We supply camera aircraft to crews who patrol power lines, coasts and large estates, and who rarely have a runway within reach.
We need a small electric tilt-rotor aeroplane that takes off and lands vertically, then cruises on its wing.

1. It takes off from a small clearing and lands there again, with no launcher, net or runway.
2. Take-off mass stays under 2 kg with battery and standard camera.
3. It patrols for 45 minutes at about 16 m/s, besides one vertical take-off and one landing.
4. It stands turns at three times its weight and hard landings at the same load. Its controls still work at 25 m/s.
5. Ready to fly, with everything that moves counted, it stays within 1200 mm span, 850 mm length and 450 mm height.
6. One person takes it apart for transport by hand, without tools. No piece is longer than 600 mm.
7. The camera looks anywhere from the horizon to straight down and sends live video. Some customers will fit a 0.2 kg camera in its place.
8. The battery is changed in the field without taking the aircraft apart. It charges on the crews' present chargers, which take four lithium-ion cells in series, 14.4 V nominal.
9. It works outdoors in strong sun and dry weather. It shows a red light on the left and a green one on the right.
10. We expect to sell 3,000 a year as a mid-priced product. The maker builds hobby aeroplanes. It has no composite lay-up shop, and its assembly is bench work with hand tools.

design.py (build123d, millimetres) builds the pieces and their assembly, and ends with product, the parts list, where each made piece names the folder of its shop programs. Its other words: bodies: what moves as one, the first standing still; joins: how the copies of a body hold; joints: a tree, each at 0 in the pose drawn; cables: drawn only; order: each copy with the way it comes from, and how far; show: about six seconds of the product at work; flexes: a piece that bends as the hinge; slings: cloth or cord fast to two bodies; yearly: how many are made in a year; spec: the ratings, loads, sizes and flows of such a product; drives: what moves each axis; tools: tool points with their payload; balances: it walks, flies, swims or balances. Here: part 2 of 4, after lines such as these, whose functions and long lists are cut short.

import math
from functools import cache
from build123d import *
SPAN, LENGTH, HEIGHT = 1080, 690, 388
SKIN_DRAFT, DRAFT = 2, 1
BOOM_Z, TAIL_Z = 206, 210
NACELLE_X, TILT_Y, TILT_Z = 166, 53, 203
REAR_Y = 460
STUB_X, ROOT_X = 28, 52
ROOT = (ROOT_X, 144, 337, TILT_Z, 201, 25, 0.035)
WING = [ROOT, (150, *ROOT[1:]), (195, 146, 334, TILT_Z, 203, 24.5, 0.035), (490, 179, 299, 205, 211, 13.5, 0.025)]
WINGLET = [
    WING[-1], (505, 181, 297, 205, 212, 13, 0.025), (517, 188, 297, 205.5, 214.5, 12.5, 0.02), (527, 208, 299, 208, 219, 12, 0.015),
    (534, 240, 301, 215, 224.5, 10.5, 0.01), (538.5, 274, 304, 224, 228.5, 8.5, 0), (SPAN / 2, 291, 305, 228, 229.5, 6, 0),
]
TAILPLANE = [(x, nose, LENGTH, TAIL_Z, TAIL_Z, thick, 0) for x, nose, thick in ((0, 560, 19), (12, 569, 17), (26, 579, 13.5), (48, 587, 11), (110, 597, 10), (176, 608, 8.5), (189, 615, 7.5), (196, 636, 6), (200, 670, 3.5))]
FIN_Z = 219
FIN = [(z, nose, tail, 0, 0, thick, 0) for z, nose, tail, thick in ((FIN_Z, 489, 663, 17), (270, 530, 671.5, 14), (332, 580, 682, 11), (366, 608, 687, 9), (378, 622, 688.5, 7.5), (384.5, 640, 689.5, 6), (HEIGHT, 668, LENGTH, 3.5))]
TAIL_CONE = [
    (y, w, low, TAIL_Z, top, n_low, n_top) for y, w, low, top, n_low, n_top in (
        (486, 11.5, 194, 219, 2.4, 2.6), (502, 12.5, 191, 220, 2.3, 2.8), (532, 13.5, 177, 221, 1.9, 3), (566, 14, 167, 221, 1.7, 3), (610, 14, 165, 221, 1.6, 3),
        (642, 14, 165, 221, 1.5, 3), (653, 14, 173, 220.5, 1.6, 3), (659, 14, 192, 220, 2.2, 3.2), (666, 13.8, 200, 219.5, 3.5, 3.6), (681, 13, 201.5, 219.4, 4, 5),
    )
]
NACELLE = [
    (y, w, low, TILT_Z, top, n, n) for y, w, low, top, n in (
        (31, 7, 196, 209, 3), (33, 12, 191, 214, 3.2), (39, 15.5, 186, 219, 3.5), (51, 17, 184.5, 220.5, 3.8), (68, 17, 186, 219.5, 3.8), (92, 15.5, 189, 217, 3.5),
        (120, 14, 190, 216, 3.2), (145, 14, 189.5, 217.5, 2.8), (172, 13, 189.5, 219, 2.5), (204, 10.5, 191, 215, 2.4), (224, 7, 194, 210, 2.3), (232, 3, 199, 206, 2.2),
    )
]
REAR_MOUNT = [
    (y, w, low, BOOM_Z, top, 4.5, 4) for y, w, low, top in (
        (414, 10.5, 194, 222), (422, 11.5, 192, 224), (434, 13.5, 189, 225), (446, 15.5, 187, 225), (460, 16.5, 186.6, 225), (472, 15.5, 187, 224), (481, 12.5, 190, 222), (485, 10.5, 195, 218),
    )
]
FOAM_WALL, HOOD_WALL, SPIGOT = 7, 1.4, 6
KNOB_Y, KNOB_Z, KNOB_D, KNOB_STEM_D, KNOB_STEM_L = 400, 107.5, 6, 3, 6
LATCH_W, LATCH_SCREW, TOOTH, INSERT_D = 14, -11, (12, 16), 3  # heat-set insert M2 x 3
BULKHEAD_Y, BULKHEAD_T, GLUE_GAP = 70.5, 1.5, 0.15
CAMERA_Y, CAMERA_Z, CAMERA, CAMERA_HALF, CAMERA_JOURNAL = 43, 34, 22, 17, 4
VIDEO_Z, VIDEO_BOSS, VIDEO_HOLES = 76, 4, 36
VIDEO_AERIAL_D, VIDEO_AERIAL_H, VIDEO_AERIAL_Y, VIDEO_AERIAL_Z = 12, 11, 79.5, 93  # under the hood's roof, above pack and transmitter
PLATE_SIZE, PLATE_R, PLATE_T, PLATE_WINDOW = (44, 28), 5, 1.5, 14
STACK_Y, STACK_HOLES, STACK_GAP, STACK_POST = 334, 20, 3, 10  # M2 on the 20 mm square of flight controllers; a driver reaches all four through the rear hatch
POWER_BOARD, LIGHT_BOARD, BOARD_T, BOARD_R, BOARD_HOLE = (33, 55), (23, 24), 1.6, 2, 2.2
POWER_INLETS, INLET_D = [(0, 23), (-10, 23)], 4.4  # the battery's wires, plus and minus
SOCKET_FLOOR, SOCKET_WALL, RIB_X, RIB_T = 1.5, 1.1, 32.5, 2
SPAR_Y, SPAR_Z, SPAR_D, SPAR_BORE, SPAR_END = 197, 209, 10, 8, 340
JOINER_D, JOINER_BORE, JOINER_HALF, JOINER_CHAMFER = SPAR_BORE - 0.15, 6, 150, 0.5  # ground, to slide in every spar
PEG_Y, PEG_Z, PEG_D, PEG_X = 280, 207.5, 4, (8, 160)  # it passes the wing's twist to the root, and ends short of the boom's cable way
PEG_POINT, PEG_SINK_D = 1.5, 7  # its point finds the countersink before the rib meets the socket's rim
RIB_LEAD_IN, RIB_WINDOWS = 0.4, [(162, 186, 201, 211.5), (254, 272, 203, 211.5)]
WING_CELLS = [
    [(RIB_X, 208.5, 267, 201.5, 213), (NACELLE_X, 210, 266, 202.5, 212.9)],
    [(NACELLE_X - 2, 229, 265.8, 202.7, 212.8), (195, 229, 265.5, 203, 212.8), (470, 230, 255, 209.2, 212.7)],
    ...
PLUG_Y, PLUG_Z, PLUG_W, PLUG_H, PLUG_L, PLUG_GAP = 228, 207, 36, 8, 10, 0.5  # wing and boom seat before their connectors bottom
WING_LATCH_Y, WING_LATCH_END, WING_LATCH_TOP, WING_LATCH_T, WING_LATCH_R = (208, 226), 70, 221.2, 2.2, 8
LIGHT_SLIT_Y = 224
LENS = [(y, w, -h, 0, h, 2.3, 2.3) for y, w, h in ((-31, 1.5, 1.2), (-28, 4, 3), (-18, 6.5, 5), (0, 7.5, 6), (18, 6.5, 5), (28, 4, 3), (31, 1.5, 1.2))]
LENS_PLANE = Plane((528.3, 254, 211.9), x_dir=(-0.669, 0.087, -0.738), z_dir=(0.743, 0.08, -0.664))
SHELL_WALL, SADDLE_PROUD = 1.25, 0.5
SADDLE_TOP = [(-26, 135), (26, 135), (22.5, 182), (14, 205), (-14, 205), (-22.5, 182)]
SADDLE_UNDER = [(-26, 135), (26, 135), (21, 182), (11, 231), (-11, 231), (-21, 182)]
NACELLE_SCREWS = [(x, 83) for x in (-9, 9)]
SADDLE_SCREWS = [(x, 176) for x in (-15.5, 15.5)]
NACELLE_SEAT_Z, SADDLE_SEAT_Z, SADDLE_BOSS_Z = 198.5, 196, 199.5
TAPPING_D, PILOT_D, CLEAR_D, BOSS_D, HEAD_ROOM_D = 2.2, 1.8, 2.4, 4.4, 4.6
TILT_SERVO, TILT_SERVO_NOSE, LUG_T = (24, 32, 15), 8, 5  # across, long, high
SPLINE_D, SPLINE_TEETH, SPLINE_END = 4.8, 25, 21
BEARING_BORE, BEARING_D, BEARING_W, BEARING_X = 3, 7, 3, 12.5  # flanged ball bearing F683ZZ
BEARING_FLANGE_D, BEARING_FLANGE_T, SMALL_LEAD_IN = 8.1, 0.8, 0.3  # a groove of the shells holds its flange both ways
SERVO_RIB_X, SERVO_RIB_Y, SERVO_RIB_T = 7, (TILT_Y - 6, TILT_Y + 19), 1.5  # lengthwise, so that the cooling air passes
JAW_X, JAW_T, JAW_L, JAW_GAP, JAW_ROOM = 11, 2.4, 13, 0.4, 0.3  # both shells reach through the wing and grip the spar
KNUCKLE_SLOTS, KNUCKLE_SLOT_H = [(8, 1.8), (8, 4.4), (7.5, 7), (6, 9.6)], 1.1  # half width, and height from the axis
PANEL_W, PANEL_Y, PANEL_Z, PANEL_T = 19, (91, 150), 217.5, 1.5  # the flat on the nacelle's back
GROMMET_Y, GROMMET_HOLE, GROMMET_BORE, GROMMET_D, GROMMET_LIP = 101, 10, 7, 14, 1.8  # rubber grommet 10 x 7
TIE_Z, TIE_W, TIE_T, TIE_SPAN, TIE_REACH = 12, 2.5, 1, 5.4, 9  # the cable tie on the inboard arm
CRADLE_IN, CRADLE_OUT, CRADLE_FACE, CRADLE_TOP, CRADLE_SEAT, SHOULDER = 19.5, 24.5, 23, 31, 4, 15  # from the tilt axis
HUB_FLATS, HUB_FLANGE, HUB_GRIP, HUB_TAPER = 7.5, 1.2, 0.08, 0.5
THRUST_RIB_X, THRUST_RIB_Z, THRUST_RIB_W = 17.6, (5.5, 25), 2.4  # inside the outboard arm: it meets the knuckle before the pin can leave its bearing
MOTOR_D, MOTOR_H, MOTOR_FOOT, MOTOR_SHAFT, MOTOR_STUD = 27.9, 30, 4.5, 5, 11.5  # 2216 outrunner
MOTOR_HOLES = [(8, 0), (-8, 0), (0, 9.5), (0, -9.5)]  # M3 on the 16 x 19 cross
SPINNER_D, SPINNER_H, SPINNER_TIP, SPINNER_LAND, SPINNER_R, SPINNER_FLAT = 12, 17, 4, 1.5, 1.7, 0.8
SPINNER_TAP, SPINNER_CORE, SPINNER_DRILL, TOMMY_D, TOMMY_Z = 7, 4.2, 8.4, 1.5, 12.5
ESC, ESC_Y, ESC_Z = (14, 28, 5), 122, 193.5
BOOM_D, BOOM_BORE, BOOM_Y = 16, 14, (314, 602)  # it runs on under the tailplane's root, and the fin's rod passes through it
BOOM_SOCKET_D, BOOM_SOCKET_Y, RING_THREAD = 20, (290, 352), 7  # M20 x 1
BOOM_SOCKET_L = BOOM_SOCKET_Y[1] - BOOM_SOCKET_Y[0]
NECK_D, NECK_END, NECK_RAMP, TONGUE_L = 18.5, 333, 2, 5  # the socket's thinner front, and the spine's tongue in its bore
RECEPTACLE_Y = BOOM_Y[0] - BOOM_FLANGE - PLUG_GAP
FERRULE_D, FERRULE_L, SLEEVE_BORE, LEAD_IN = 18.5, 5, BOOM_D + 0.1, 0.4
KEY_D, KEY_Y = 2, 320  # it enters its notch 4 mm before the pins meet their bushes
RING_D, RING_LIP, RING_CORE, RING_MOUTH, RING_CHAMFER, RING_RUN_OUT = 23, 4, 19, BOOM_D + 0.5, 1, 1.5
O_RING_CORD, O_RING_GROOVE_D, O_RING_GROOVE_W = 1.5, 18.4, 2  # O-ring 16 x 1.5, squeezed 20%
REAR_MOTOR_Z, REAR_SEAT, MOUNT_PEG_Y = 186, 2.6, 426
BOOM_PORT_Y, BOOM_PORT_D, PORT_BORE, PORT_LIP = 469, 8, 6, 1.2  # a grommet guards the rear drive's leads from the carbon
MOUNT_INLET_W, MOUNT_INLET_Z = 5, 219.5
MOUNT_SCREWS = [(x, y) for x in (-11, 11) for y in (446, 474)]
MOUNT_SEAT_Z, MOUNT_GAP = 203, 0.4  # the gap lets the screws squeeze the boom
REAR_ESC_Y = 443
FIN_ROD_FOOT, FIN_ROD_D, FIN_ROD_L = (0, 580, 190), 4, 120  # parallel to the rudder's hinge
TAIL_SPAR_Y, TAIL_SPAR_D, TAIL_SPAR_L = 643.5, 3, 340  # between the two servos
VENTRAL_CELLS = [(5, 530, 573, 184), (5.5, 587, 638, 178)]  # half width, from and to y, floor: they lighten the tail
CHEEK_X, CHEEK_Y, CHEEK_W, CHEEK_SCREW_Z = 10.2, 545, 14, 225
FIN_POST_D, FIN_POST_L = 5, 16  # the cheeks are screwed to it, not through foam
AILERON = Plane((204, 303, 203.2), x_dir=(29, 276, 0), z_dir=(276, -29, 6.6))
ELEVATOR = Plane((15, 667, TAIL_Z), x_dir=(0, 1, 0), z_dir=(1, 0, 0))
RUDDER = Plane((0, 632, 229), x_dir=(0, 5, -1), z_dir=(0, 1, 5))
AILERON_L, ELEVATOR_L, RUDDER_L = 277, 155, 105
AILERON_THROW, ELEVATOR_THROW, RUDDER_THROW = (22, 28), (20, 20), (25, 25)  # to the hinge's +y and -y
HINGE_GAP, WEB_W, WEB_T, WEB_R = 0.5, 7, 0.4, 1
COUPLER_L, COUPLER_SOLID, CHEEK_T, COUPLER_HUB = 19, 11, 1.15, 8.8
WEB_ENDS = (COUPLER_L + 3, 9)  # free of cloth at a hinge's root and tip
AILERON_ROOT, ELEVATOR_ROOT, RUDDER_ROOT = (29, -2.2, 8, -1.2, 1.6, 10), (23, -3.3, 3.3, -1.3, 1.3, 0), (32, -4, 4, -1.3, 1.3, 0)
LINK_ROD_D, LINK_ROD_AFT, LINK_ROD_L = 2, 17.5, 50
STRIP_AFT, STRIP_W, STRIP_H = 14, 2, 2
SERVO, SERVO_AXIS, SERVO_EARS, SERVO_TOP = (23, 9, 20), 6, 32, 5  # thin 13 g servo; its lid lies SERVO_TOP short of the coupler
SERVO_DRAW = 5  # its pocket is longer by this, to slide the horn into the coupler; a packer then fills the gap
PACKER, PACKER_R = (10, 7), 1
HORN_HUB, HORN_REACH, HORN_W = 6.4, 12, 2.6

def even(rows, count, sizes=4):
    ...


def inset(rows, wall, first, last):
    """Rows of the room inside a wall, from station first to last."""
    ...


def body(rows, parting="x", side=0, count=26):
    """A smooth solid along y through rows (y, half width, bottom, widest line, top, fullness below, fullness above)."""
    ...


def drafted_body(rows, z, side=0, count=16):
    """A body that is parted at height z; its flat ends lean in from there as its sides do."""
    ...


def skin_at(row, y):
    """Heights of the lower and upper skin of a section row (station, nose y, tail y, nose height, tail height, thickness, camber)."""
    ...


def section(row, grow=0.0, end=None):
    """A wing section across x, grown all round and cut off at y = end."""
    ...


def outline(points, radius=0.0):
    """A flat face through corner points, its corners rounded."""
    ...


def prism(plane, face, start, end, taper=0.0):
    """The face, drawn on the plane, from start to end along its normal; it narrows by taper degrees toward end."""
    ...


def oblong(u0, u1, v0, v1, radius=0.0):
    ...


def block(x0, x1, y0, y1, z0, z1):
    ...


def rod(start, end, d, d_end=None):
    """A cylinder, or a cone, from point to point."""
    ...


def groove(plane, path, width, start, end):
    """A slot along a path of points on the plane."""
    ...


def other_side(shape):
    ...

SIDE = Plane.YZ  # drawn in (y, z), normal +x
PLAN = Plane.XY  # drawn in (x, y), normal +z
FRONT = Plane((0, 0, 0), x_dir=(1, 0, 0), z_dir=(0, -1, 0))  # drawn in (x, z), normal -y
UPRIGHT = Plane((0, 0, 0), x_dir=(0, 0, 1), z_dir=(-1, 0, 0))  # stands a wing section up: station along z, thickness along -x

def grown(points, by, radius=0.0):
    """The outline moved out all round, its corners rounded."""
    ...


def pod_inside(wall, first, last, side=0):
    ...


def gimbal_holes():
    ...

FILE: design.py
def make_bulkhead():
    """It closes the hood, and carries the gimbal in front and the transmitter's plate and aerial behind."""
    back = BULKHEAD_Y + BULKHEAD_T
    with BuildPart() as bulkhead:
        add(pod_inside(HOOD_WALL + GLUE_GAP, 3, 290))
        add(block(-60, 60, BULKHEAD_Y, back, 0, 130), mode=Mode.INTERSECT)
        with BuildSketch(FRONT.offset(-back)):
            with Locations((0, VIDEO_AERIAL_Z + VIDEO_AERIAL_H / 2)):
                with GridLocations(0, 6, 1, 2):
                    Rectangle(10, BULKHEAD_T)
        extrude(amount=-VIDEO_BOSS, taper=DRAFT)
        add(Pos(0, VIDEO_AERIAL_Y, VIDEO_AERIAL_Z) * tube(VIDEO_AERIAL_D + 0.1, VIDEO_AERIAL_H), mode=Mode.SUBTRACT)  # two saddles for the aerial
        with BuildSketch(FRONT.offset(-back)):
            with Locations((VIDEO_HOLES / 2, VIDEO_Z), (-VIDEO_HOLES / 2, VIDEO_Z)):
                Circle(BOSS_D / 2 + 0.3)
        extrude(amount=-VIDEO_BOSS, taper=DRAFT)
        with BuildSketch(FRONT.offset(-BULKHEAD_Y + 1)):
            with Locations((VIDEO_HOLES / 2, VIDEO_Z), (-VIDEO_HOLES / 2, VIDEO_Z)):
                Circle(PILOT_D / 2)
            with Locations((0, VIDEO_Z)):
                with GridLocations(0, 6, 1, 4):
                    SlotOverall(22, 3)  # cooling air for the transmitter
            with Locations((0, CAMERA_Z + 6)):
                Circle(3)  # camera lead
            with Locations(*gimbal_holes()):
                Circle(CLEAR_D / 2)
        extrude(amount=-10, mode=Mode.SUBTRACT)
    return bulkhead.part


def make_transmitter_plate():
    with BuildPart() as plate:
        with BuildSketch():
            RectangleRounded(*PLATE_SIZE, PLATE_R)
            with GridLocations(VIDEO_HOLES, 0, 2, 1):
                Circle(CLEAR_D / 2, mode=Mode.SUBTRACT)
            with GridLocations(STACK_HOLES, STACK_HOLES, 2, 2):
                Circle(CLEAR_D / 2, mode=Mode.SUBTRACT)
            Circle(PLATE_WINDOW / 2, mode=Mode.SUBTRACT)
        extrude(amount=PLATE_T)
    return plate.part


# ---------------------------------------------------------------- control surfaces and their couplers


def bevelled(throw, start, end, hinge):
    """All that lies aft of a surface's bevelled nose, between two places along its hinge."""
    up, down = (math.tan(math.radians(angle + 2)) for angle in throw)
    return prism(hinge, [(HINGE_GAP, -0.6), (HINGE_GAP + 14 * down, -14.6), (70, -14.6), (70, 14.6), (HINGE_GAP + 14 * up, 14.6), (HINGE_GAP, 0.6)], start, end)


def surface_bay(hinge, length):
    """The cut-out for a surface and its coupler."""
    return [prism(hinge, oblong(-HINGE_GAP, 80, -30, 30), -0.7, length + 1), prism(hinge, oblong(-COUPLER_HUB / 2 - 1, 1, -30, 30), -0.7, COUPLER_L + 1)]


def servo_pocket(hinge, open_to):
    """Room for a servo, its ears and its hub, open toward the hinge's +y or -y."""
    long, thick, high = SERVO
    middle, across = SERVO_AXIS - long / 2, sorted((-open_to * thick / 2, open_to * 30))
    return [
        prism(hinge, oblong(middle - long / 2, middle + long / 2, *across), -SERVO_TOP - high - SERVO_DRAW, -SERVO_TOP),
        prism(hinge, oblong(middle - SERVO_EARS / 2, middle + SERVO_EARS / 2, *across), -SERVO_TOP - 7 - SERVO_DRAW, -SERVO_TOP - 4.5),
        prism(hinge, oblong(-thick / 2 - 0.3, thick / 2 + 0.3, *across), -SERVO_TOP - 1, 0),
    ]


def strip_line(hinge, root, tip, length):
    """Place and length of the carbon strip that lies flush in a surface's -y face."""
    start = COUPLER_L + 1
    a, b = (hinge.from_local_coords((aft, y + STRIP_H / 2, z)) for aft, y, z in ((STRIP_AFT, root, start), (STRIP_AFT - 2, tip, length - 6)))
    way = (b - a).normalized()
    return Plane(a, x_dir=hinge.x_dir - way * way.dot(hinge.x_dir), z_dir=way), (b - a).length


AILERON_STRIP, AILERON_STRIP_L = strip_line(AILERON, -1.6, -1.2, AILERON_L)
RUDDER_STRIP, RUDDER_STRIP_L = strip_line(RUDDER, -2.8, -2.6, RUDDER_L)


def horn_outline(play=0.0):
    with BuildSketch() as horn:
        Circle(HORN_HUB / 2 + play)
        SlotCenterPoint((HORN_REACH / 2, 0), (HORN_REACH - HORN_W / 2, 0), HORN_W + 2 * play)
    return horn.sketch.face()


def coupler_fork(root):
    """The slot between a coupler's cheeks, which takes the foam."""
    chord, low, high, tail_low, tail_high, _ = root
    along = lambda a, b, x: (x, a + (b - a) * x / chord)
    return prism(PLAN, [along(low, tail_low, -8), along(low, tail_low, chord + 2), along(high, tail_high, chord + 2), along(high, tail_high, -8)], COUPLER_L + 1, COUPLER_SOLID, 0.55)


def coupler(root, throw, link=False):
    """A wedge on the servo's horn, whose two cheeks clasp the root of the surface; z is the hinge."""
    chord, low, high, tail_low, tail_high, horn_angle = root
    up, down = (math.tan(math.radians(angle + 2)) for angle in throw)
    top, bottom = high + CHEEK_T, low - CHEEK_T
    with BuildPart() as piece:
        wedge = [(-bottom * down - 0.5, bottom), (chord, tail_low - CHEEK_T), (chord, tail_high + CHEEK_T), (top * up - 0.5, top), (-0.5, 0)]
        add([prism(PLAN, wedge, COUPLER_SOLID, end, 0.6) for end in (0, COUPLER_L)])
        add(coupler_fork(root), mode=Mode.SUBTRACT)
        add(rod((0, 0, 0), (0, 0, COUPLER_SOLID), COUPLER_HUB - 0.25, COUPLER_HUB))
        add(prism(PLAN.rotated((0, 0, horn_angle)), horn_outline(), -1, COUPLER_SOLID - 2, 0.5), mode=Mode.SUBTRACT)  # the horn wedges in it, up to 0.09 tight
        if link:
            add(rod((LINK_ROD_AFT, 0, -1), (LINK_ROD_AFT, 0, LINK_ROD_L / 2 - ELEVATOR.origin.X), LINK_ROD_D + 0.05), mode=Mode.SUBTRACT)
        else:
            (x0, y0), (x1, y1), (x2, y2), (x3, y3) = wedge[:4]
            lower, upper = lambda x: (x, y0 + (y1 - y0) * (x - x0) / (x1 - x0) + 1.4), lambda x: (x, y3 + (y2 - y3) * (x - x3) / (x2 - x3) - 1.4)
            near, far = HORN_REACH + 1.4, chord - 2.5
            add(prism(PLAN, [lower(near), lower(far), upper(far), upper(near)], -1, COUPLER_SOLID - 2, DRAFT), mode=Mode.SUBTRACT)  # cored out behind the horn
    return piece.part


def make_aileron_coupler_left():
    with BuildPart() as piece:
        add(coupler(AILERON_ROOT, AILERON_THROW))
        add(prism(PLAN, [(3.8, 4), (10.5, 4.6), (10.5, 5.8), (4.6, 7.4)], -1, COUPLER_SOLID - 2, DRAFT), mode=Mode.SUBTRACT)  # cored out above the horn
    return piece.part


def make_aileron_coupler_right():
    return make_aileron_coupler_left().mirror(Plane.XZ)


def make_elevator_coupler():
    return coupler(ELEVATOR_ROOT, ELEVATOR_THROW, link=True)


def make_rudder_coupler():
    return coupler(RUDDER_ROOT, RUDDER_THROW)


def make_servo_packer():
    """It fills the pocket behind a servo, so that the horn can't back out of its coupler."""
    with BuildPart() as packer:
        with BuildSketch():
            RectangleRounded(*PACKER, PACKER_R)
        extrude(amount=SERVO_DRAW)
    return packer.part


def web_length(length):
    return length - sum(WEB_ENDS)


def web_slit(hinge, length, reach=WEB_W):
    """The slit for the hinge cloth ahead of the hinge; with more reach, the blade that moulds it and draws aft."""
    first, last = (hinge.from_local_coords((-WEB_W / 2, -WEB_T / 2, z)) for z in (WEB_ENDS[0] - 1, length - WEB_ENDS[1] + 1))
    way = (Vector(0, 1, 0) - hinge.y_dir * hinge.y_dir.Y) * reach
    return Solid.extrude(Face(Wire.make_polygon([first, last, last + way, first + way])), hinge.y_dir * WEB_T)


def slitted(blank, hinge, length):
    """A surface with the cloth's slit sawn along its nose."""
    with BuildPart() as surface:
        add(blank)
        add(prism(hinge, oblong(0, WEB_W / 2, -WEB_T / 2, WEB_T / 2), 0, length + 1), mode=Mode.SUBTRACT)
    return surface.part


def hinge_web(length):
    with BuildPart() as web:
        with BuildSketch(Plane.XY.offset(-WEB_T / 2)):
            RectangleRounded(web_length(length), WEB_W, WEB_R)
        extrude(amount=WEB_T)
    return web.part


def make_aileron_web():
    return hinge_web(AILERON_L)


def make_elevator_web():
    return hinge_web(ELEVATOR_L)


def make_rudder_web():
    return hinge_web(RUDDER_L)


# ---------------------------------------------------------------- wing


def root_prism(start, end, grow, grow_end=None, tail=None):
    """The root section between two stations, grown or shrunk."""
    return Solid.make_loft([section((x, *ROOT[1:]), by, tail) for x, by in ((start, grow), (end, grow if grow_end is None else grow_end))], ruled=True)


def wing_row(x):
    a, b = next((a, b) for a, b in zip(WING, WING[1:]) if x <= b[0] or b is WING[-1])
    return tuple(u + (v - u) * (x - a[0]) / (b[0] - a[0]) for u, v in zip(a, b))


def under_wing(x, y, depth=0.0):
    return (x, y, skin_at(wing_row(x), y)[0] + depth)


@cache
def wing_skin():
    return Solid.make_loft([section(row) for row in WING], ruled=True) + Solid.make_loft([section(row) for row in even(WINGLET, 16)])


def saddle_seat():
    """The wing's nose inside a nacelle's saddle, about x = 0."""
    return root_prism(-30, 30, SADDLE_PROUD - SHELL_WALL, tail=250)


def jaw_outline(way, room=0.0):
    """The plan of a nacelle's outboard or inboard jaw, about x = 0."""
    return oblong(way * JAW_X - JAW_T / 2 - room, way * JAW_X + JAW_T / 2 + room, SPAR_Y - JAW_L / 2 - room, SPAR_Y + JAW_L / 2 + room)


def wing_duct():
    """What a side core shapes from the root: the cable duct, the cells and the hole of the rear peg."""
    cells = [Solid.make_loft([(SIDE.offset(x) * oblong(*sides, 1.5)).outer_wire() for x, *sides in rows], ruled=True) for rows in WING_CELLS]
    return [*cells, rod((RIB_X, PEG_Y, PEG_Z), (PEG_X[1], PEG_Y, PEG_Z), PEG_D)]


def slit(path, width):
    """A wire slit in the underside along a path of points on its floor."""
    slits = []
    for a, b in zip(map(Vector, path), map(Vector, path[1:])):
        way = (b - a).normalized()
        slits.append(prism(Plane(a, x_dir=way.cross(Vector(0, 0, 1)), z_dir=way), oblong(-width / 2, width / 2, 0, 14), -0.5, (b - a).length + 0.5))
    return slits


LIGHT_WIRE = [(NACELLE_X + 4, LIGHT_SLIT_Y - 4, 202), under_wing(190, LIGHT_SLIT_Y, 3), under_wing(500, LIGHT_SLIT_Y, 3), (519, 226, 207.5), (526.8, 240, 211.6)]
SERVO_WIRE = [(150, 226, 203.5), (170, 294, 203.5), (177, 294, 203.5)]


@cache
def wing_blank():
    """The left wing with its aileron's bay, the seats of saddle and latch, and the slots that bare the spar for the nacelle's jaws."""
    y0, y1 = WING_LATCH_Y
    with BuildPart() as wing:
        add(wing_skin())
        add(root_prism(RIB_X + RIB_T, ROOT_X, -SOCKET_WALL - 0.6, -SOCKET_WALL - 0.3, 300))  # tongue that enters the root socket
        add(surface_bay(AILERON, AILERON_L), mode=Mode.SUBTRACT)
        for plan, z in ((SADDLE_TOP, 240), (SADDLE_UNDER, 180)):
            add(Pos(NACELLE_X, 0, 0) * (prism(PLAN, grown(plan, 0.2, 3), TILT_Z, z) - saddle_seat()), mode=Mode.SUBTRACT)
        for x, y in SADDLE_SCREWS:
            add(rod((NACELLE_X + x, y, 180), (NACELLE_X + x, y, 230), BOSS_D + 2), mode=Mode.SUBTRACT)
        for way in (1, -1):
            add(Pos(NACELLE_X, 0, 0) * prism(PLAN, jaw_outline(way, JAW_ROOM), 180, 230), mode=Mode.SUBTRACT)
        add(prism(PLAN, oblong(0, WING_LATCH_END, y0, y1, WING_LATCH_R), WING_LATCH_TOP - WING_LATCH_T, 230), mode=Mode.SUBTRACT)  # seat of the latch
        add(block(RIB_X, 57, y0 - 0.5, y1 + 0.5, 216.5, 230), mode=Mode.SUBTRACT)  # room to press it down
    return wing.part


def wing_pockets():
    """In the underside: the servo's pocket, the cable trench under the spar, the wire slits and the seat of the lens."""
    return [
        *servo_pocket(AILERON, -1),
        prism(PLAN, oblong(NACELLE_X - 6.5, NACELLE_X + 6.5, 135, 226, 2), 180, 202.4),
        prism(PLAN, oblong(NACELLE_X - 6, NACELLE_X + 6, 206, 225, 2), 180, 210),
        prism(PLAN, oblong(142, 152, 213, 231, 4), 180, 204),  # the servo's lead is unplugged here
        *slit(LIGHT_WIRE, 1.4),
        *slit(SERVO_WIRE, 1.8),
        prism(LENS_PLANE, Face(Wire.make_ellipse(LENS[3][1] + 0.6, LENS[-1][0] + 2.5)), 0, 12),
    ]


def spar_room():
    return rod((RIB_X, SPAR_Y, SPAR_Z), (SPAR_END, SPAR_Y, SPAR_Z), SPAR_D)


@cache
def make_wing_left():
    with BuildPart() as wing:
        add(wing_blank())
        for hollow in [*wing_pockets(), *wing_duct(), spar_room(), web_slit(AILERON, AILERON_L)]:
            add(hollow, mode=Mode.SUBTRACT)
    return wing.part


def make_wing_right():
    return other_side(make_wing_left())


@cache
def aileron_blank():
    with BuildPart() as aileron:
        add(wing_skin())
        add(bevelled(AILERON_THROW, COUPLER_SOLID, AILERON_L, AILERON), mode=Mode.INTERSECT)
        add(prism(AILERON_STRIP, oblong(-STRIP_W / 2, STRIP_W / 2, -5, STRIP_H / 2), 0, AILERON_STRIP_L), mode=Mode.SUBTRACT)
    return aileron.part


@cache
def make_aileron_left():
    return slitted(aileron_blank(), AILERON, AILERON_L)


def make_aileron_right():
    return other_side(make_aileron_left())


def root_holes(spar_d, peg_d):
    with BuildSketch() as holes:
        with Locations((SPAR_Y, SPAR_Z)):
            Circle(spar_d / 2)
        with Locations((PEG_Y, PEG_Z)):
            Circle(peg_d / 2)
        with Locations((PLUG_Y, PLUG_Z)):
            Rectangle(PLUG_W + 0.1, PLUG_H + 0.1)
    return [prism(SIDE, face, STUB_X - 1, ROOT_X) for face in holes.sketch.faces()]


def root_socket_room():
    y0, y1 = WING_LATCH_Y
    floor = STUB_X + SOCKET_FLOOR
    return [
        root_prism(floor, ROOT_X + 1, -SOCKET_WALL - 0.35, -SOCKET_WALL, 327),
        prism(SIDE, oblong(y0 - 0.7, y1 + 0.7, 213.5, 225), ROOT_X + 1, floor, DRAFT),  # notch for the latch
        block(STUB_X - 1, floor + 1, y0 - 0.2, y1 + 0.2, 214.1, 217.4),  # window for its barb
        rod((floor + 0.1, PEG_Y, PEG_Z), (STUB_X + 0.3, PEG_Y, PEG_Z), PEG_SINK_D, PEG_D),
        *root_holes(JOINER_D + 0.2, PEG_D + 0.2),
    ]


@cache
def make_root_socket_left():
    with BuildPart() as socket:
        add(root_prism(STUB_X, ROOT_X, -0.15, 0.15))
        for hollow in root_socket_room():
            add(hollow, mode=Mode.SUBTRACT)
    return socket.part


def make_root_socket_right():
    return other_side(make_root_socket_left())


def make_root_rib():
    """The same on both sides: it ties the spar to the peg and holds the plug, and its bevelled rim leads it into the socket."""
    y0, y1 = WING_LATCH_Y
    rim = -SOCKET_WALL - 0.6
    with BuildPart() as rib:
        add([root_prism(face, RIB_X + RIB_T / 2, rim - RIB_LEAD_IN, rim, 300) for face in (RIB_X, RIB_X + RIB_T)])
        add([prism(SIDE, oblong(*window, 3), STUB_X, ROOT_X) for window in RIB_WINDOWS], mode=Mode.SUBTRACT)
        add(root_holes(SPAR_D + 0.1, PEG_D + 0.1), mode=Mode.SUBTRACT)
        add(block(STUB_X, ROOT_X, y0 - 0.5, y1 + 0.5, 213.8, 225), mode=Mode.SUBTRACT)
    return rib.part


def wing_latch_profile():
    """Thumb plate, step and barb in (x, z): pressing the plate frees the barb from the socket's floor."""
    top, t = WING_LATCH_TOP, WING_LATCH_T
    return [(WING_LATCH_END, top - t), (WING_LATCH_END, top), (31, top), (30.8, 217.3), (STUB_X - 0.4, 217.3), (STUB_X - 0.4, 218.6), (STUB_X - 1.2, 218.6), (STUB_X - 4, 216.6), (STUB_X - 4, 215.7), (33, 215.7), (33.6, top - t)]


def make_wing_latch():
    y0, y1 = WING_LATCH_Y
    with BuildPart() as latch:
        with BuildSketch(Plane.XZ):
            add(outline(wing_latch_profile()))
        extrude(amount=y1 - y0, both=True)
        add(prism(PLAN, oblong(0, WING_LATCH_END, (y0 - y1) / 2, (y1 - y0) / 2, WING_LATCH_R), 200, 230), mode=Mode.INTERSECT)
        with BuildSketch(Plane.XY.offset(WING_LATCH_TOP)):
            with Locations((44, 0)):
                with GridLocations(3.5, 0, 4, 1):
                    SlotOverall(12, 1.4, rotation=90)
        extrude(amount=0.5)  # thumb ribs
    return latch.part


def lens_room():
    return body(inset(LENS, 1.2, -28.5, 28.5), "z", count=14)


def make_lens():
    with BuildPart() as lens:
        add(body(LENS, "z", side=1, count=16))
        add(lens_room(), mode=Mode.SUBTRACT)
    return lens.part


# ---------------------------------------------------------------- nacelle and tilt joint, about x = 0


@cache
def nacelle_room():
    return body(inset(NACELLE, SHELL_WALL, 32.4, 222), "z", count=32)


def spar_jaws(side):
    """The two ribs of a shell that reach through the wing and close round the spar."""
    root, tip = SPAR_Z + side * (12 if side > 0 else 13.6), SPAR_Z + side * JAW_GAP / 2
    return [prism(PLAN, jaw_outline(way), root, tip, 0.6) - rod((-30, SPAR_Y, SPAR_Z), (30, SPAR_Y, SPAR_Z), SPAR_D) for way in (1, -1)]


def panel(wall=0.0):
    """The flat on the upper shell's back, or the room under it."""
    return prism(PLAN, oblong(wall - PANEL_W / 2, PANEL_W / 2 - wall, PANEL_Y[0] + wall, PANEL_Y[1] - 8 * wall, 6 - wall), PANEL_Z - 5, PANEL_Z - (PANEL_T if wall else 0), 10)


@cache
def nacelle_blank(side):
    """The upper (1) or lower (-1) shell, solid, with its saddle on the wing."""
    with BuildPart() as blank:
        add(root_prism(-30, 30, SADDLE_PROUD, tail=250))
        add(prism(PLAN, outline(SADDLE_TOP if side > 0 else SADDLE_UNDER, 3), TILT_Z, TILT_Z + side * 25, DRAFT), mode=Mode.INTERSECT)
        add(body(NACELLE, "z", side=side, count=36))
        if side > 0:
            add(panel())
            add(rod((0, GROMMET_Y, PANEL_Z - 3), (0, GROMMET_Y, 225), GROMMET_HOLE), mode=Mode.SUBTRACT)
        else:
            add(spar_jaws(side))
            add(prism(PLAN, oblong(-5.5, 5.5, 131, 143, 3), 180, 195, DRAFT), mode=Mode.SUBTRACT)  # cooling air leaves behind the speed controller
            for x, y in SADDLE_SCREWS:
                add(rod((x, y, SADDLE_SEAT_Z), (x, y, SADDLE_BOSS_Z), 5.6, 6))
    return blank.part


def nacelle_bores(side):
    """What the lower shell's outer mould half sinks for the screws."""
    if side > 0:
        return []
    heads = [rod((x, y, 180), (x, y, NACELLE_SEAT_Z), HEAD_ROOM_D + 0.5, HEAD_ROOM_D) for x, y in NACELLE_SCREWS]
    return heads + [rod((x, y, 180), (x, y, SADDLE_SEAT_Z), HEAD_ROOM_D + 0.5, HEAD_ROOM_D) for x, y in SADDLE_SCREWS]


def knuckle_slots(side):
    """Air inlets in the knuckle's face."""
    return [prism(FRONT, Pos(0, TILT_Z + side * z) * oblong(-half, half, -KNUCKLE_SLOT_H / 2, KNUCKLE_SLOT_H / 2, 0.5), 0, -38) for half, z in KNUCKLE_SLOTS]

@cache
def nacelle_hollow(side):
    """The inside of a shell: its room and the wing's nose, less bosses, ribs, jaws and the two pivot seats."""
    wide, long, high = TILT_SERVO
    far, lug = TILT_Z + side * 30, TILT_Z + side * LUG_T / 2
    with BuildPart() as hollow:
        add(nacelle_room())
        add(saddle_seat())
        if side > 0:
            add(panel(SHELL_WALL))
        add(spar_jaws(side), mode=Mode.SUBTRACT)
        for x, y in NACELLE_SCREWS:
            add(rod((x, y, lug), (x, y, far), *((BOSS_D, BOSS_D + 1) if side > 0 else (6.8, 7.8))), mode=Mode.SUBTRACT)
        for x, y in SADDLE_SCREWS:
            add(rod((x, y, SADDLE_BOSS_Z), (x, y, far), *((BOSS_D - 0.2, BOSS_D + 0.4) if side > 0 else (5.7, 6.2))), mode=Mode.SUBTRACT)
        for x in (SERVO_RIB_X, -SERVO_RIB_X):
            add(prism(PLAN, oblong(x - SERVO_RIB_T / 2, x + SERVO_RIB_T / 2, *SERVO_RIB_Y), far, TILT_Z + side * high / 2, 0.6), mode=Mode.SUBTRACT)  # they clamp the servo
        if side < 0:
            for y in (ESC_Y - 7, ESC_Y + 7):
                add(prism(PLAN, oblong(-20, 20, y - 0.9, y + 0.9), far, ESC_Z, DRAFT), mode=Mode.SUBTRACT)  # they carry the speed controller
        for way in (1, -1):
            add(prism(PLAN, oblong(*sorted((way * (wide / 2 - 0.3), way * 22)), TILT_Y - 6, TILT_Y + 6), far, TILT_Z - side, DRAFT), mode=Mode.SUBTRACT)  # pivot seat
        add(rod((-BEARING_X - BEARING_W, TILT_Y, TILT_Z), (BEARING_X + BEARING_W, TILT_Y, TILT_Z), BEARING_D))
        add(rod((-20, TILT_Y, TILT_Z), (20, TILT_Y, TILT_Z), 5.6))
        for way in (1, -1):
            add(rod(*[(way * (BEARING_X + BEARING_W - depth), TILT_Y, TILT_Z) for depth in (0, BEARING_FLANGE_T + 0.05)], BEARING_FLANGE_D + 0.2))  # groove for the flange
        for x, y in NACELLE_SCREWS:
            add(rod((x, y, TILT_Z), (x, y, 213.5), PILOT_D) if side > 0 else rod((x, y, TILT_Z), (x, y, NACELLE_SEAT_Z), CLEAR_D))
        for x, y in SADDLE_SCREWS:
            add(rod((x, y, SADDLE_BOSS_Z - 1), (x, y, 212), PILOT_D) if side > 0 else rod((x, y, TILT_Z), (x, y, SADDLE_SEAT_Z), CLEAR_D))
    return hollow.part


def saddle_posts():
    """The upper shell's bosses reach on down through the wing."""
    return [rod((x, y, SADDLE_BOSS_Z), (x, y, TILT_Z + 1), BOSS_D - 0.2, BOSS_D - 0.12) - rod((x, y, 190), (x, y, 210), PILOT_D) for x, y in SADDLE_SCREWS]


def nacelle_shell(side):
    with BuildPart() as shell:
        add(nacelle_blank(side))
        add(nacelle_hollow(side), mode=Mode.SUBTRACT)
        add(knuckle_slots(side), mode=Mode.SUBTRACT)
        if side > 0:
            add(saddle_posts())
        else:
            add(nacelle_bores(side), mode=Mode.SUBTRACT)
    return shell.part


def make_nacelle_top():
    return nacelle_shell(1)


def make_nacelle_bottom():
    return nacelle_shell(-1)


def cradle_front(less=0.0):
    """The cradle's outside seen from ahead, the tilt axis at the origin."""
    out, top = CRADLE_OUT - less, CRADLE_TOP - less
    with BuildSketch() as front:
        with BuildLine():
            Polyline((-out, SHOULDER), (-out + 0.5, -12), (out - 0.5, -12), (out, SHOULDER))
            ThreePointArc((out, SHOULDER), (out - 3, top - 5.6), (MOTOR_D / 2, top))
            Line((MOTOR_D / 2, top), (-MOTOR_D / 2, top))
            ThreePointArc((-MOTOR_D / 2, top), (-out + 3, top - 5.6), (-out, SHOULDER))
        make_face()
    return front.sketch.face()


def cradle_side_cores():
    """The recess in each arm, with the hub's hexagon on +x, and the pin's hole and two slots for the cable tie on -x; hexagon and hole have a lead-in."""
    recess = outline([(-3.8, -5.8), (3.8, -5.8), (6.2, 0), (9.5, 19), (-9.5, 19), (-6.2, 0)], 2.5)
    hexagon = Face(Wire.make_polygon([Vector((HUB_FLATS - HUB_GRIP) / math.sqrt(3), 0).rotate(Axis.Z, 30 + 60 * k) for k in range(6)]))
    hexagon_mouth = rod((CRADLE_FACE, 0, 0), (CRADLE_FACE - 2 * SMALL_LEAD_IN, 0, 0), HUB_FLATS + 3 * SMALL_LEAD_IN, HUB_FLATS - SMALL_LEAD_IN)
    pin_mouth = rod((-CRADLE_FACE, 0, 0), (2 * SMALL_LEAD_IN - CRADLE_FACE, 0, 0), BEARING_BORE + 2 * SMALL_LEAD_IN, BEARING_BORE - 2 * SMALL_LEAD_IN)
    slots = [block(-CRADLE_FACE, 1 - CRADLE_IN, way * (TIE_SPAN / 2 - 0.1), way * (TIE_SPAN / 2 + TIE_T + 0.4), TIE_Z - TIE_W / 2 - 0.4, TIE_Z + TIE_W / 2 + 0.4) for way in (1, -1)]
    return [
        prism(SIDE, recess, CRADLE_FACE, 60) + [prism(SIDE, hexagon, CRADLE_FACE, CRADLE_IN - 0.5, HUB_TAPER), hexagon_mouth],
        prism(SIDE, recess, -CRADLE_FACE, -60) + [rod((-CRADLE_IN + 0.5, 0, 0), (-CRADLE_FACE, 0, 0), BEARING_BORE - 0.03), pin_mouth, *slots],
    ]


def make_cradle():
    under = CRADLE_TOP - CRADLE_SEAT
    with BuildPart() as cradle:
        add(prism(FRONT, cradle_front(), -20, 20))
        with BuildSketch(SIDE):
            with BuildLine():
                Polyline((8, -1.5), (MOTOR_D / 2, CRADLE_TOP + 1), (-MOTOR_D / 2, CRADLE_TOP + 1), (-8, -1.5))
                ThreePointArc((-8, -1.5), (0, -8.2), (8, -1.5))
            make_face()
        extrude(amount=30, both=True, mode=Mode.INTERSECT)
        with BuildSketch(FRONT):
            with BuildLine():
                Polyline((-CRADLE_IN + 0.3, SHOULDER), (-CRADLE_IN - 0.2, -13), (CRADLE_IN + 0.2, -13), (CRADLE_IN - 0.3, SHOULDER))
                ThreePointArc((CRADLE_IN - 0.3, SHOULDER), (CRADLE_IN - 1.8, under - 4.2), (11.5, under))
                Line((11.5, under), (-11.5, under))
                ThreePointArc((-11.5, under), (-CRADLE_IN + 1.8, under - 4.2), (-CRADLE_IN + 0.3, SHOULDER))
            make_face()
        extrude(amount=20, both=True, mode=Mode.SUBTRACT)
        with BuildSketch(Plane.XY.offset(THRUST_RIB_Z[0])):
            add(oblong(THRUST_RIB_X, CRADLE_IN + 1, -THRUST_RIB_W / 2, THRUST_RIB_W / 2))
        extrude(amount=THRUST_RIB_Z[1] - THRUST_RIB_Z[0], taper=-DRAFT / 2)
        for x, y, d in [*((x, y, 3.2) for x, y in MOTOR_HOLES), (0, 0, 7)]:
            add(rod((x, y, under - 1), (x, y, CRADLE_TOP + 1), d + 0.15, d), mode=Mode.SUBTRACT)
        add(cradle_side_cores(), mode=Mode.SUBTRACT)
    return cradle.part


def spline_outline(play=0.0):
    return outline([tuple(Vector(SPLINE_D / 2 + play - 0.2 * (k % 2), 0).rotate(Axis.Z, 180 * k / SPLINE_TEETH))[:2] for k in range(2 * SPLINE_TEETH)])


def make_tilt_hub():
    """It keys the cradle to the servo's 25-tooth spline; its screw draws the tapered hexagon in tight. z = 0 under its flange."""
    with BuildPart() as hub:
        with BuildSketch():
            RegularPolygon(HUB_FLATS / 2, 6, major_radius=False, rotation=30)
        extrude(amount=-5, taper=HUB_TAPER)
        chamfer(hub.edges().group_by(Axis.Z)[0], SMALL_LEAD_IN)
        with BuildSketch():
            Circle(5.2)
        extrude(amount=HUB_FLANGE, taper=5)
        add(prism(PLAN, spline_outline(0.02), -6, SPLINE_END - CRADLE_FACE), mode=Mode.SUBTRACT)
        add(rod((0, 0, -5), (0, 0, 2 * SMALL_LEAD_IN - 5), SPLINE_D + SMALL_LEAD_IN, SPLINE_D - 3 * SMALL_LEAD_IN), mode=Mode.SUBTRACT)  # lead-in for the spline
        Hole(1.1)
    return hub.part


def make_spinner():
    """A nut on the motor's M5 shaft, tightened by a tommy bar."""
    with BuildPart() as spinner:
        with BuildSketch(Plane.XZ):
            with BuildLine():
                neck, tip = (SPINNER_TIP / 2, SPINNER_H - SPINNER_LAND), (SPINNER_FLAT / 2, SPINNER_H)
                Polyline((0, 0), (SPINNER_D / 2, 0), (SPINNER_D / 2, SPINNER_LAND), neck)
                RadiusArc(neck, tip, -SPINNER_R)
                Polyline(tip, (0, SPINNER_H), (0, 0))
            make_face()
        revolve(axis=Axis.Z)
        add([rod((0, 0, 0), (0, 0, SPINNER_TAP), MOTOR_SHAFT), rod((0, 0, 0), (0, 0, SPINNER_DRILL), SPINNER_CORE)], mode=Mode.SUBTRACT)
        add(rod((-6, 0, TOMMY_Z), (6, 0, TOMMY_Z), TOMMY_D), mode=Mode.SUBTRACT)
    return spinner.part


# ---------------------------------------------------------------- boom and rear motor mount


def make_boom_socket():
    """Along z from its front end; the receptacle stops on the step in its bore, and the ring nut runs on its tail."""
    step, neck, key = (y - BOOM_SOCKET_Y[0] for y in (RECEPTACLE_Y - PLUG_L, NECK_END, KEY_Y))
    with BuildPart() as socket:
        with BuildSketch(Plane.XZ):
            with BuildLine():
                Polyline(
                    (BOOM_BORE / 2, 0), (NECK_D / 2, 0), (NECK_D / 2, neck), (BOOM_SOCKET_D / 2, neck + NECK_RAMP), (BOOM_SOCKET_D / 2, BOOM_SOCKET_L),
                    (SLEEVE_BORE / 2, BOOM_SOCKET_L), (SLEEVE_BORE / 2, step), (BOOM_BORE / 2, step), close=True,
                )
            make_face()
        revolve(axis=Axis.Z)
        chamfer(socket.edges().group_by(Axis.Z)[-1], LEAD_IN)
        add(rod((0, 0, key), (0, -12, key), KEY_D), mode=Mode.SUBTRACT)
    return socket.part


def make_ferrule():
    """It is glued on in a jig that sets it from the plug's flange."""
    with BuildPart() as ferrule:
        with BuildSketch():
            Circle(FERRULE_D / 2)
            Circle(SLEEVE_BORE / 2, mode=Mode.SUBTRACT)
        extrude(amount=FERRULE_L)
        chamfer(ferrule.edges().group_by(Axis.Z)[-1].sort_by(SortBy.LENGTH)[0], LEAD_IN)
    return ferrule.part


def make_ring_nut():
    """Knurled; its lip draws the boom's ferrule against the socket, and the O-ring in the lip grips the boom, so that it doesn't shake loose."""
    threaded, deep, high = RING_THREAD + RING_RUN_OUT, RING_THREAD + FERRULE_L, RING_THREAD + FERRULE_L + RING_LIP
    with BuildPart() as nut:
        with BuildSketch(Plane.XZ):
            with BuildLine():
                Polyline(
                    (BOOM_SOCKET_D / 2, 0), (RING_D / 2, 0), (RING_D / 2, high - RING_CHAMFER), (RING_D / 2 - RING_CHAMFER, high), (RING_MOUTH / 2, high),
                    (RING_MOUTH / 2, deep), (RING_CORE / 2, deep), (RING_CORE / 2, threaded), (BOOM_SOCKET_D / 2, threaded), close=True,
                )
            make_face()
            with Locations((0, deep + RING_LIP / 2)):
                Rectangle(O_RING_GROOVE_D, O_RING_GROOVE_W, mode=Mode.SUBTRACT)
        revolve(axis=Axis.Z)
    return nut.part


def boom_room(start, end):
    return rod((0, start, BOOM_Z), (0, end, BOOM_Z), BOOM_D)


def rear_motor_holes():
    return [(x, REAR_Y + y) for x, y in MOTOR_HOLES]


@cache
def mount_blank(side):
    with BuildPart() as blank:
        add(drafted_body(REAR_MOUNT, BOOM_Z, side))
        add(block(-20, 20, 400, 500, BOOM_Z - MOUNT_GAP / 2, BOOM_Z + MOUNT_GAP / 2), mode=Mode.SUBTRACT)
        if side > 0:
            with BuildSketch(Plane.XY.offset(230)):
                with Locations((0, REAR_ESC_Y + 3)):
                    with GridLocations(0, 5, 1, 9):
                        SlotOverall(14, 2.4)  # grille over the speed controller
            extrude(amount=-12, mode=Mode.SUBTRACT)
        else:
            add(rod((0, REAR_Y, REAR_MOTOR_Z), (0, REAR_Y, REAR_MOTOR_Z + 6), MOTOR_D - 1, MOTOR_D + 0.5))
    return blank.part


def mount_bores():
    heads = [rod((x, y, 180), (x, y, MOUNT_SEAT_Z), HEAD_ROOM_D + 0.6, HEAD_ROOM_D) for x, y in MOUNT_SCREWS]
    return heads + [prism(PLAN, oblong(-5, 5, 432, 440, 2), 180, 196, DRAFT)]  # and the way out for the motor leads


@cache
def mount_hollow(side):
    far = BOOM_Z + side * 30
    with BuildPart() as hollow:
        add(drafted_body(inset(REAR_MOUNT, SHELL_WALL, 417, 482), BOOM_Z))
        add(block(-20, 20, 400, 500, 170, REAR_MOTOR_Z + REAR_SEAT), mode=Mode.SUBTRACT)
        for x, y in MOUNT_SCREWS:
            add(prism(PLAN, oblong(*sorted((x * (0.68 if side > 0 else 0.62), x * 2)), y - 3.6, y + 3.6, 2), far, BOOM_Z - side, DRAFT), mode=Mode.SUBTRACT)
        if side < 0:
            add(prism(PLAN, oblong(-15, 15, MOUNT_PEG_Y - 2.2, MOUNT_PEG_Y + 2.2), far, BOOM_Z - 5, DRAFT), mode=Mode.SUBTRACT)
        add(boom_room(400, 500))
        if side > 0:
            add(prism(FRONT, oblong(-MOUNT_INLET_W / 2, MOUNT_INLET_W / 2, BOOM_Z, MOUNT_INLET_Z, 2), -410, -420))  # air inlet over the boom
        if side < 0:
            add(rod((0, MOUNT_PEG_Y, 195), (0, MOUNT_PEG_Y, BOOM_Z - 6.5), 3), mode=Mode.SUBTRACT)  # peg that clocks the boom
            for x, y, d in [*((x, y, 3.2) for x, y in rear_motor_holes()), (0, REAR_Y, 7)]:
                add(rod((x, y, REAR_MOTOR_Z), (x, y, REAR_MOTOR_Z + 6), d))
            for x, y in rear_motor_holes():
                add(rod((x, y, REAR_MOTOR_Z + REAR_SEAT), (x, y, BOOM_Z - 4), 6, 6.3))
        for x, y in MOUNT_SCREWS:
            if side > 0:
                add([rod((x, y, BOOM_Z - 1), (x, y, BOOM_Z + 7), PILOT_D), rod((x, y, BOOM_Z + 7), (x, y, BOOM_Z + 14), PILOT_D, PILOT_D - 0.2)])
            else:
                add(rod((x, y, BOOM_Z + 1), (x, y, MOUNT_SEAT_Z), CLEAR_D))
    return hollow.part


def make_mount_top():
    with BuildPart() as shell:
        add(mount_blank(1))
        add(mount_hollow(1), mode=Mode.SUBTRACT)
    return shell.part


def make_mount_bottom():
    with BuildPart() as shell:
        add(mount_blank(-1))
        add(mount_hollow(-1), mode=Mode.SUBTRACT)
        add(mount_bores(), mode=Mode.SUBTRACT)
    return shell.part


# ---------------------------------------------------------------- tail


@cache
def tailplane_half():
    return Solid.make_loft([section(row) for row in even(TAILPLANE, 36, 2)])


@cache
def fin_skin():
    return Solid.make_loft([UPRIGHT * section(row) for row in even(FIN, 24, 2)])


def cheek_profile():
    """The left cheek in (x, z): its foot is glued in the tail cone, its head is screwed to the fin."""
    return [(11.2, 203), (13.9, 203), (13.9, 214), (12.4, 219.5), (CHEEK_X, 222), (CHEEK_X, 229), (FIN_POST_L / 2, 229), (FIN_POST_L / 2, 220.5), (10.2, 217.5), (11.2, 213.5)]


def tail_ways():
    """Through both tail pieces: the fin's rod, the two servos and the recesses for the cheeks."""
    recess = [(30, 203), (30, 230), *cheek_profile()[6:], cheek_profile()[0]]
    return [
        fin_rod_room(),
        prism(PLAN, oblong(-SERVO[1] / 2, SERVO[1] / 2, 606, 641), 202, 230),
        block(-ELEVATOR.origin.X, ELEVATOR.origin.X, ELEVATOR.origin.Y, LENGTH, TAIL_Z - SERVO[1] / 2, TAIL_Z + SERVO[1] / 2),  # the elevator's servo comes out aft
        *[prism(FRONT, [(side * x, z) for x, z in recess], -CHEEK_Y - CHEEK_W / 2, -CHEEK_Y + CHEEK_W / 2) for side in (1, -1)],
    ]


def tail_spar_room():
    return rod((-TAIL_SPAR_L / 2, TAIL_SPAR_Y, TAIL_Z), (TAIL_SPAR_L / 2, TAIL_SPAR_Y, TAIL_Z), TAIL_SPAR_D)


@cache
def tailplane_blank():
    """The tailplane with the upper half of the tail cone."""
    with BuildPart() as tailplane:
        add(tailplane_half())
        add([*surface_bay(ELEVATOR, ELEVATOR_L), web_slit(ELEVATOR, ELEVATOR_L)], mode=Mode.SUBTRACT)
        add(block(-1, ELEVATOR.origin.X, ELEVATOR.origin.Y - COUPLER_HUB / 2 - 1, LENGTH + 5, 190, 230), mode=Mode.SUBTRACT)
        add(block(-1, 5, 540, LENGTH, 190, 230), mode=Mode.SUBTRACT)
        add(other_side(tailplane.part))
        add(block(-13, 13, 540, LENGTH, 190, TAIL_Z), mode=Mode.SUBTRACT)  # the ventral fin lies here
        add(body(TAIL_CONE, "z", side=1, count=30))
        add(block(-20, 20, 480, 640, FIN_Z, 230), mode=Mode.SUBTRACT)  # the fin's seat
        add(boom_room(480, BOOM_Y[1]), mode=Mode.SUBTRACT)
        for way in [*tail_ways(), *servo_pocket(ELEVATOR, -1)]:
            add(way, mode=Mode.SUBTRACT)
    return tailplane.part


def make_tailplane():
    with BuildPart() as tailplane:
        add(tailplane_blank())
        add(tail_spar_room(), mode=Mode.SUBTRACT)
    return tailplane.part


def ventral_channels():
    """For the tailplane's roots and spar, the boom, the servo leads and the elevator's servo, and two cells."""
    return [
        *[block(side * 13, side * 40, 566, LENGTH + 20, 200, TAIL_Z + 1) for side in (1, -1)],
        boom_room(480, BOOM_Y[1]),
        block(-BOOM_D / 2, BOOM_D / 2, 480, BOOM_Y[1], BOOM_Z, TAIL_Z + 1),
        block(-20, 20, TAIL_SPAR_Y - TAIL_SPAR_D / 2, TAIL_SPAR_Y + TAIL_SPAR_D / 2, TAIL_Z - TAIL_SPAR_D / 2, TAIL_Z + 1),
        *[prism(PLAN, oblong(-half, half, y0, y1, 3), TAIL_Z + 1, floor, 2) for half, y0, y1, floor in VENTRAL_CELLS],
        groove(PLAN, [(4, BOOM_Y[1] - 2), (6.5, 612), (6.5, 653)], 3.6, 203, TAIL_Z + 1),
        *servo_pocket(ELEVATOR, 1),
        block(-20, 20, ELEVATOR.origin.Y + SERVO_AXIS - SERVO[0], ELEVATOR.origin.Y + SERVO_AXIS, TAIL_Z - SERVO[1] / 2, TAIL_Z + 1),
    ]


def make_ventral_fin():
    """The lower half of the tail cone."""
    with BuildPart() as ventral:
        add(body(TAIL_CONE, "z", side=-1, count=30))
        for way in [*tail_ways(), *ventral_channels()]:
            add(way, mode=Mode.SUBTRACT)
    return ventral.part


@cache
def elevator_blank():
    with BuildPart() as elevator:
        add(tailplane_half())
        add(bevelled(ELEVATOR_THROW, COUPLER_SOLID, ELEVATOR_L, ELEVATOR), mode=Mode.INTERSECT)
    return elevator.part


@cache
def make_elevator_left():
    return slitted(elevator_blank(), ELEVATOR, ELEVATOR_L)


def make_elevator_right():
    return other_side(make_elevator_left())


def fin_rod_room(play=0.0):
    return rod(FIN_ROD_FOOT, Vector(FIN_ROD_FOOT) + RUDDER.z_dir * FIN_ROD_L, FIN_ROD_D + play)


@cache
def fin_blank():
    with BuildPart() as fin:
        add(fin_skin())
        add(surface_bay(RUDDER, RUDDER_L), mode=Mode.SUBTRACT)
        add(prism(RUDDER, oblong(SERVO_AXIS - SERVO[0] - 0.5, 80, -30, 30), -30, -SERVO_TOP + 0.5), mode=Mode.SUBTRACT)  # over the servo
        add(prism(RUDDER, oblong(SERVO_AXIS - (SERVO[0] + SERVO_EARS) / 2 - 0.5, 80, -30, 30), -30, -SERVO_TOP - 4.5), mode=Mode.SUBTRACT)  # over its ear
        add(prism(RUDDER, oblong(-COUPLER_HUB / 2 - 1, 80, -30, 30), -30, 0), mode=Mode.SUBTRACT)
        add(rod((-20, CHEEK_Y, CHEEK_SCREW_Z), (20, CHEEK_Y, CHEEK_SCREW_Z), FIN_POST_D + 0.1), mode=Mode.SUBTRACT)
    return fin.part


def make_fin():
    with BuildPart() as fin:
        add(fin_blank())
        add([fin_rod_room(), web_slit(RUDDER, RUDDER_L)], mode=Mode.SUBTRACT)
    return fin.part


def rudder_blank():
    with BuildPart() as rudder:
        add(fin_skin())
        add(bevelled(RUDDER_THROW, COUPLER_SOLID, RUDDER_L, RUDDER), mode=Mode.INTERSECT)
        add(prism(RUDDER_STRIP, oblong(-STRIP_W / 2, STRIP_W / 2, -5, STRIP_H / 2), 0, RUDDER_STRIP_L), mode=Mode.SUBTRACT)
    return rudder.part


def make_rudder():
    return slitted(rudder_blank(), RUDDER, RUDDER_L)


def make_fin_cheek():
    with BuildPart() as cheek:
        with BuildSketch(Plane.XZ):
            add(outline(cheek_profile()))
        extrude(amount=CHEEK_W / 2, both=True)
        add(rod((0, 0, CHEEK_SCREW_Z), (20, 0, CHEEK_SCREW_Z), 3.2), mode=Mode.SUBTRACT)
    return cheek.part


# ---------------------------------------------------------------- circuit boards


def make_power_board():
    with BuildPart() as board:
        with BuildSketch():
            RectangleRounded(*POWER_BOARD, BOARD_R)
            with GridLocations(STACK_HOLES, STACK_HOLES, 2, 2):
                Circle(BOARD_HOLE / 2, mode=Mode.SUBTRACT)
            with Locations(*POWER_INLETS):
                Circle(INLET_D / 2, mode=Mode.SUBTRACT)
        extrude(amount=BOARD_T)
    return board.part


def make_light_board():
    with BuildPart() as board:
        with BuildSketch():
            RectangleRounded(*LIGHT_BOARD, BOARD_R)
        extrude(amount=BOARD_T)
    return board.part


# ---------------------------------------------------------------- bought parts


def tube(d, length, bore=0):
    with BuildPart() as part:
        with BuildSketch():
            Circle(d / 2)
            if bore:
                Circle(bore / 2, mode=Mode.SUBTRACT)
        extrude(amount=length)
    return part.part


def screw(d, length, head_d, head_h, point=0.0, socket=0.0):
    """Its head bears on z = 0. With a socket it has a hexagon, else a cross recess."""
    with BuildPart() as part:
        with BuildSketch(Plane.XZ):
            with BuildLine():
                Polyline((0, -length), (0.2 if point else d / 2 - 0.25, -length), (d / 2, -length + (point or 0.25)), (d / 2, 0), (head_d / 2, 0), (head_d / 2, head_h * (0.2 if socket else 0.5)))
                RadiusArc((head_d / 2, head_h * (0.2 if socket else 0.5)), (head_d * 0.26, head_h), -head_d * 0.55)
                Polyline((head_d * 0.26, head_h), (0, head_h), (0, -length))
            make_face()
        revolve(axis=Axis.Z)
        with BuildSketch(Plane.XY.offset(head_h)):
            if socket:
                RegularPolygon(socket / 2, 6, major_radius=False)
            else:
                Rectangle(d * 0.9, 0.45)
                Rectangle(0.45, d * 0.9)
        extrude(amount=-head_h * 0.6, mode=Mode.SUBTRACT)
    return part.part


def tapping_screw(length):
    return screw(TAPPING_D, length, 4.2, 1.8, point=1.75)


def pan_screw(length):
    return screw(2, length, 4, 1.6)


def button_screw(length):
    return screw(3, length, 5.7, 1.65, socket=2)


def grooved_pin(d, length, grooved, head_d=0.0, head_h=0.0):
    """From z = 0 down; ridges of d + 0.15 stand up beside its three grooves."""
    with BuildPart() as pin:
        Cylinder(d / 2, length, align=(Align.CENTER, Align.CENTER, Align.MAX))
        chamfer(pin.edges().sort_by(Axis.Z)[0], 0.15 * d)
        with BuildSketch():
            for side in (-17, 17):
                with PolarLocations(0.43 * d + 0.075, 3, start_angle=side - 90):
                    Circle(0.07 * d)
        extrude(amount=-grooved)
        with BuildSketch():
            with PolarLocations(d / 2, 3, start_angle=-90):
                Rectangle(0.2 * d, 0.2 * d, rotation=45)
        extrude(amount=-grooved, mode=Mode.SUBTRACT)
        if head_d:
            with BuildSketch(Plane.XZ):
                with BuildLine():
                    TangentArc((0, head_h), (head_d / 2, 0), tangent=(1, 0))
                    Polyline((head_d / 2, 0), (0, 0), (0, head_h))
                make_face()
            revolve(axis=Axis.Z)
    return pin.part


def make_insert():
    with BuildPart() as insert:
        Cylinder(INSERT_D / 2, 3, align=(Align.CENTER, Align.CENTER, Align.MAX))
        Hole(1)
    return insert.part


def make_bearing_outer_ring():
    """Its flange is at the far end."""
    with BuildPart() as ring:
        add([tube(BEARING_D, BEARING_W, 4.7), Pos(0, 0, BEARING_W - BEARING_FLANGE_T) * tube(BEARING_FLANGE_D, BEARING_FLANGE_T, 4.7)])
    return ring.part


def make_lead_grommet():
    """The panel's outer face is z = 0."""
    with BuildPart() as grommet:
        with Locations((0, 0, GROMMET_LIP / 2), (0, 0, -PANEL_T - GROMMET_LIP / 2)):
            Cylinder(GROMMET_D / 2, GROMMET_LIP)
        fillet(grommet.edges(), 0.4 * GROMMET_LIP)
        Cylinder(GROMMET_HOLE / 2, PANEL_T, align=(Align.CENTER, Align.CENTER, Align.MAX))
        Cylinder(GROMMET_BORE / 2, 20, mode=Mode.SUBTRACT)
    return grommet.part


def make_port_grommet():
    """As it lies in the boom's wall: the boom runs along y, and the port points up."""
    wall = lambda d, bore: Rot(90, 0, 0) * Pos(0, 0, -BOOM_D) * tube(d, 2 * BOOM_D, bore)
    with BuildPart() as grommet:
        add(wall(BOOM_D + 2 * PORT_LIP, BOOM_BORE - 2 * PORT_LIP))
        add(tube(BOOM_PORT_D + 2 * PORT_LIP, BOOM_D, PORT_BORE), mode=Mode.INTERSECT)
        add(wall(BOOM_D, BOOM_BORE) - tube(BOOM_PORT_D, BOOM_D), mode=Mode.SUBTRACT)
    return grommet.part


def make_lead_tie():
    """Drawn tight round the arm's web, whose inner face is x = 0, and the three leads on it."""
    with BuildPart() as tie:
        with BuildSketch():
            for by, mode in ((TIE_T, Mode.ADD), (0, Mode.SUBTRACT)):
                loop = oblong(-TIE_REACH - by, by, -TIE_SPAN / 2 - by, TIE_SPAN / 2 + by)
                add(loop.fillet_2d(TIE_SPAN / 2 - 0.1 + by, loop.vertices().group_by(Axis.X)[0]), mode=mode)
        extrude(amount=TIE_W / 2, both=True)
        with Locations((-TIE_REACH - 2.3, 0, 0)):
            Box(3.6, 5, 4.7)  # its head
    return tie.part


def make_hatch_knob():
    with BuildPart() as knob:
        Cylinder(KNOB_D / 2, 2, align=(Align.CENTER, Align.CENTER, Align.MIN))
        fillet(knob.edges(), 0.7)
        Cylinder(KNOB_STEM_D / 2, KNOB_STEM_L, align=(Align.CENTER, Align.CENTER, Align.MAX))
    return knob.part


def make_o_ring():
    with BuildPart() as ring:
        Torus((BOOM_D + O_RING_CORD) / 2, O_RING_CORD / 2)
    return ring.part


def standoff(d, flats, length):
    with BuildPart() as part:
        with BuildSketch():
            RegularPolygon(flats / 2, 6, major_radius=False)
            Circle(d / 2, mode=Mode.SUBTRACT)
        extrude(amount=length)
    return part.part


def make_motor_base():
    with BuildPart() as base:
        with BuildSketch():
            Circle(MOTOR_D / 2 - 0.6)
            with PolarLocations(MOTOR_D / 2, 4, 45):
                Circle(4.4, mode=Mode.SUBTRACT)
            with Locations(*MOTOR_HOLES):
                Circle(1.5, mode=Mode.SUBTRACT)
        extrude(amount=MOTOR_FOOT)
        add(tube(9, MOTOR_H - 3.5))  # it holds the two ball bearings
        Hole(2.05)
    return base.part


def make_motor_stator():
    with BuildPart() as stator:
        with BuildSketch(Plane.XY.offset(MOTOR_FOOT + 3)):
            Circle(11)
        extrude(amount=16)
        with BuildSketch(Plane.XY.offset(MOTOR_FOOT + 0.8)):
            Circle(10)
        extrude(amount=20.4)  # the coils stand out at both ends
        with BuildSketch():
            Circle(4.5)
            with PolarLocations(9.2, 12):
                Rectangle(6, 0.9)
        extrude(amount=MOTOR_H, mode=Mode.SUBTRACT)
    return stator.part
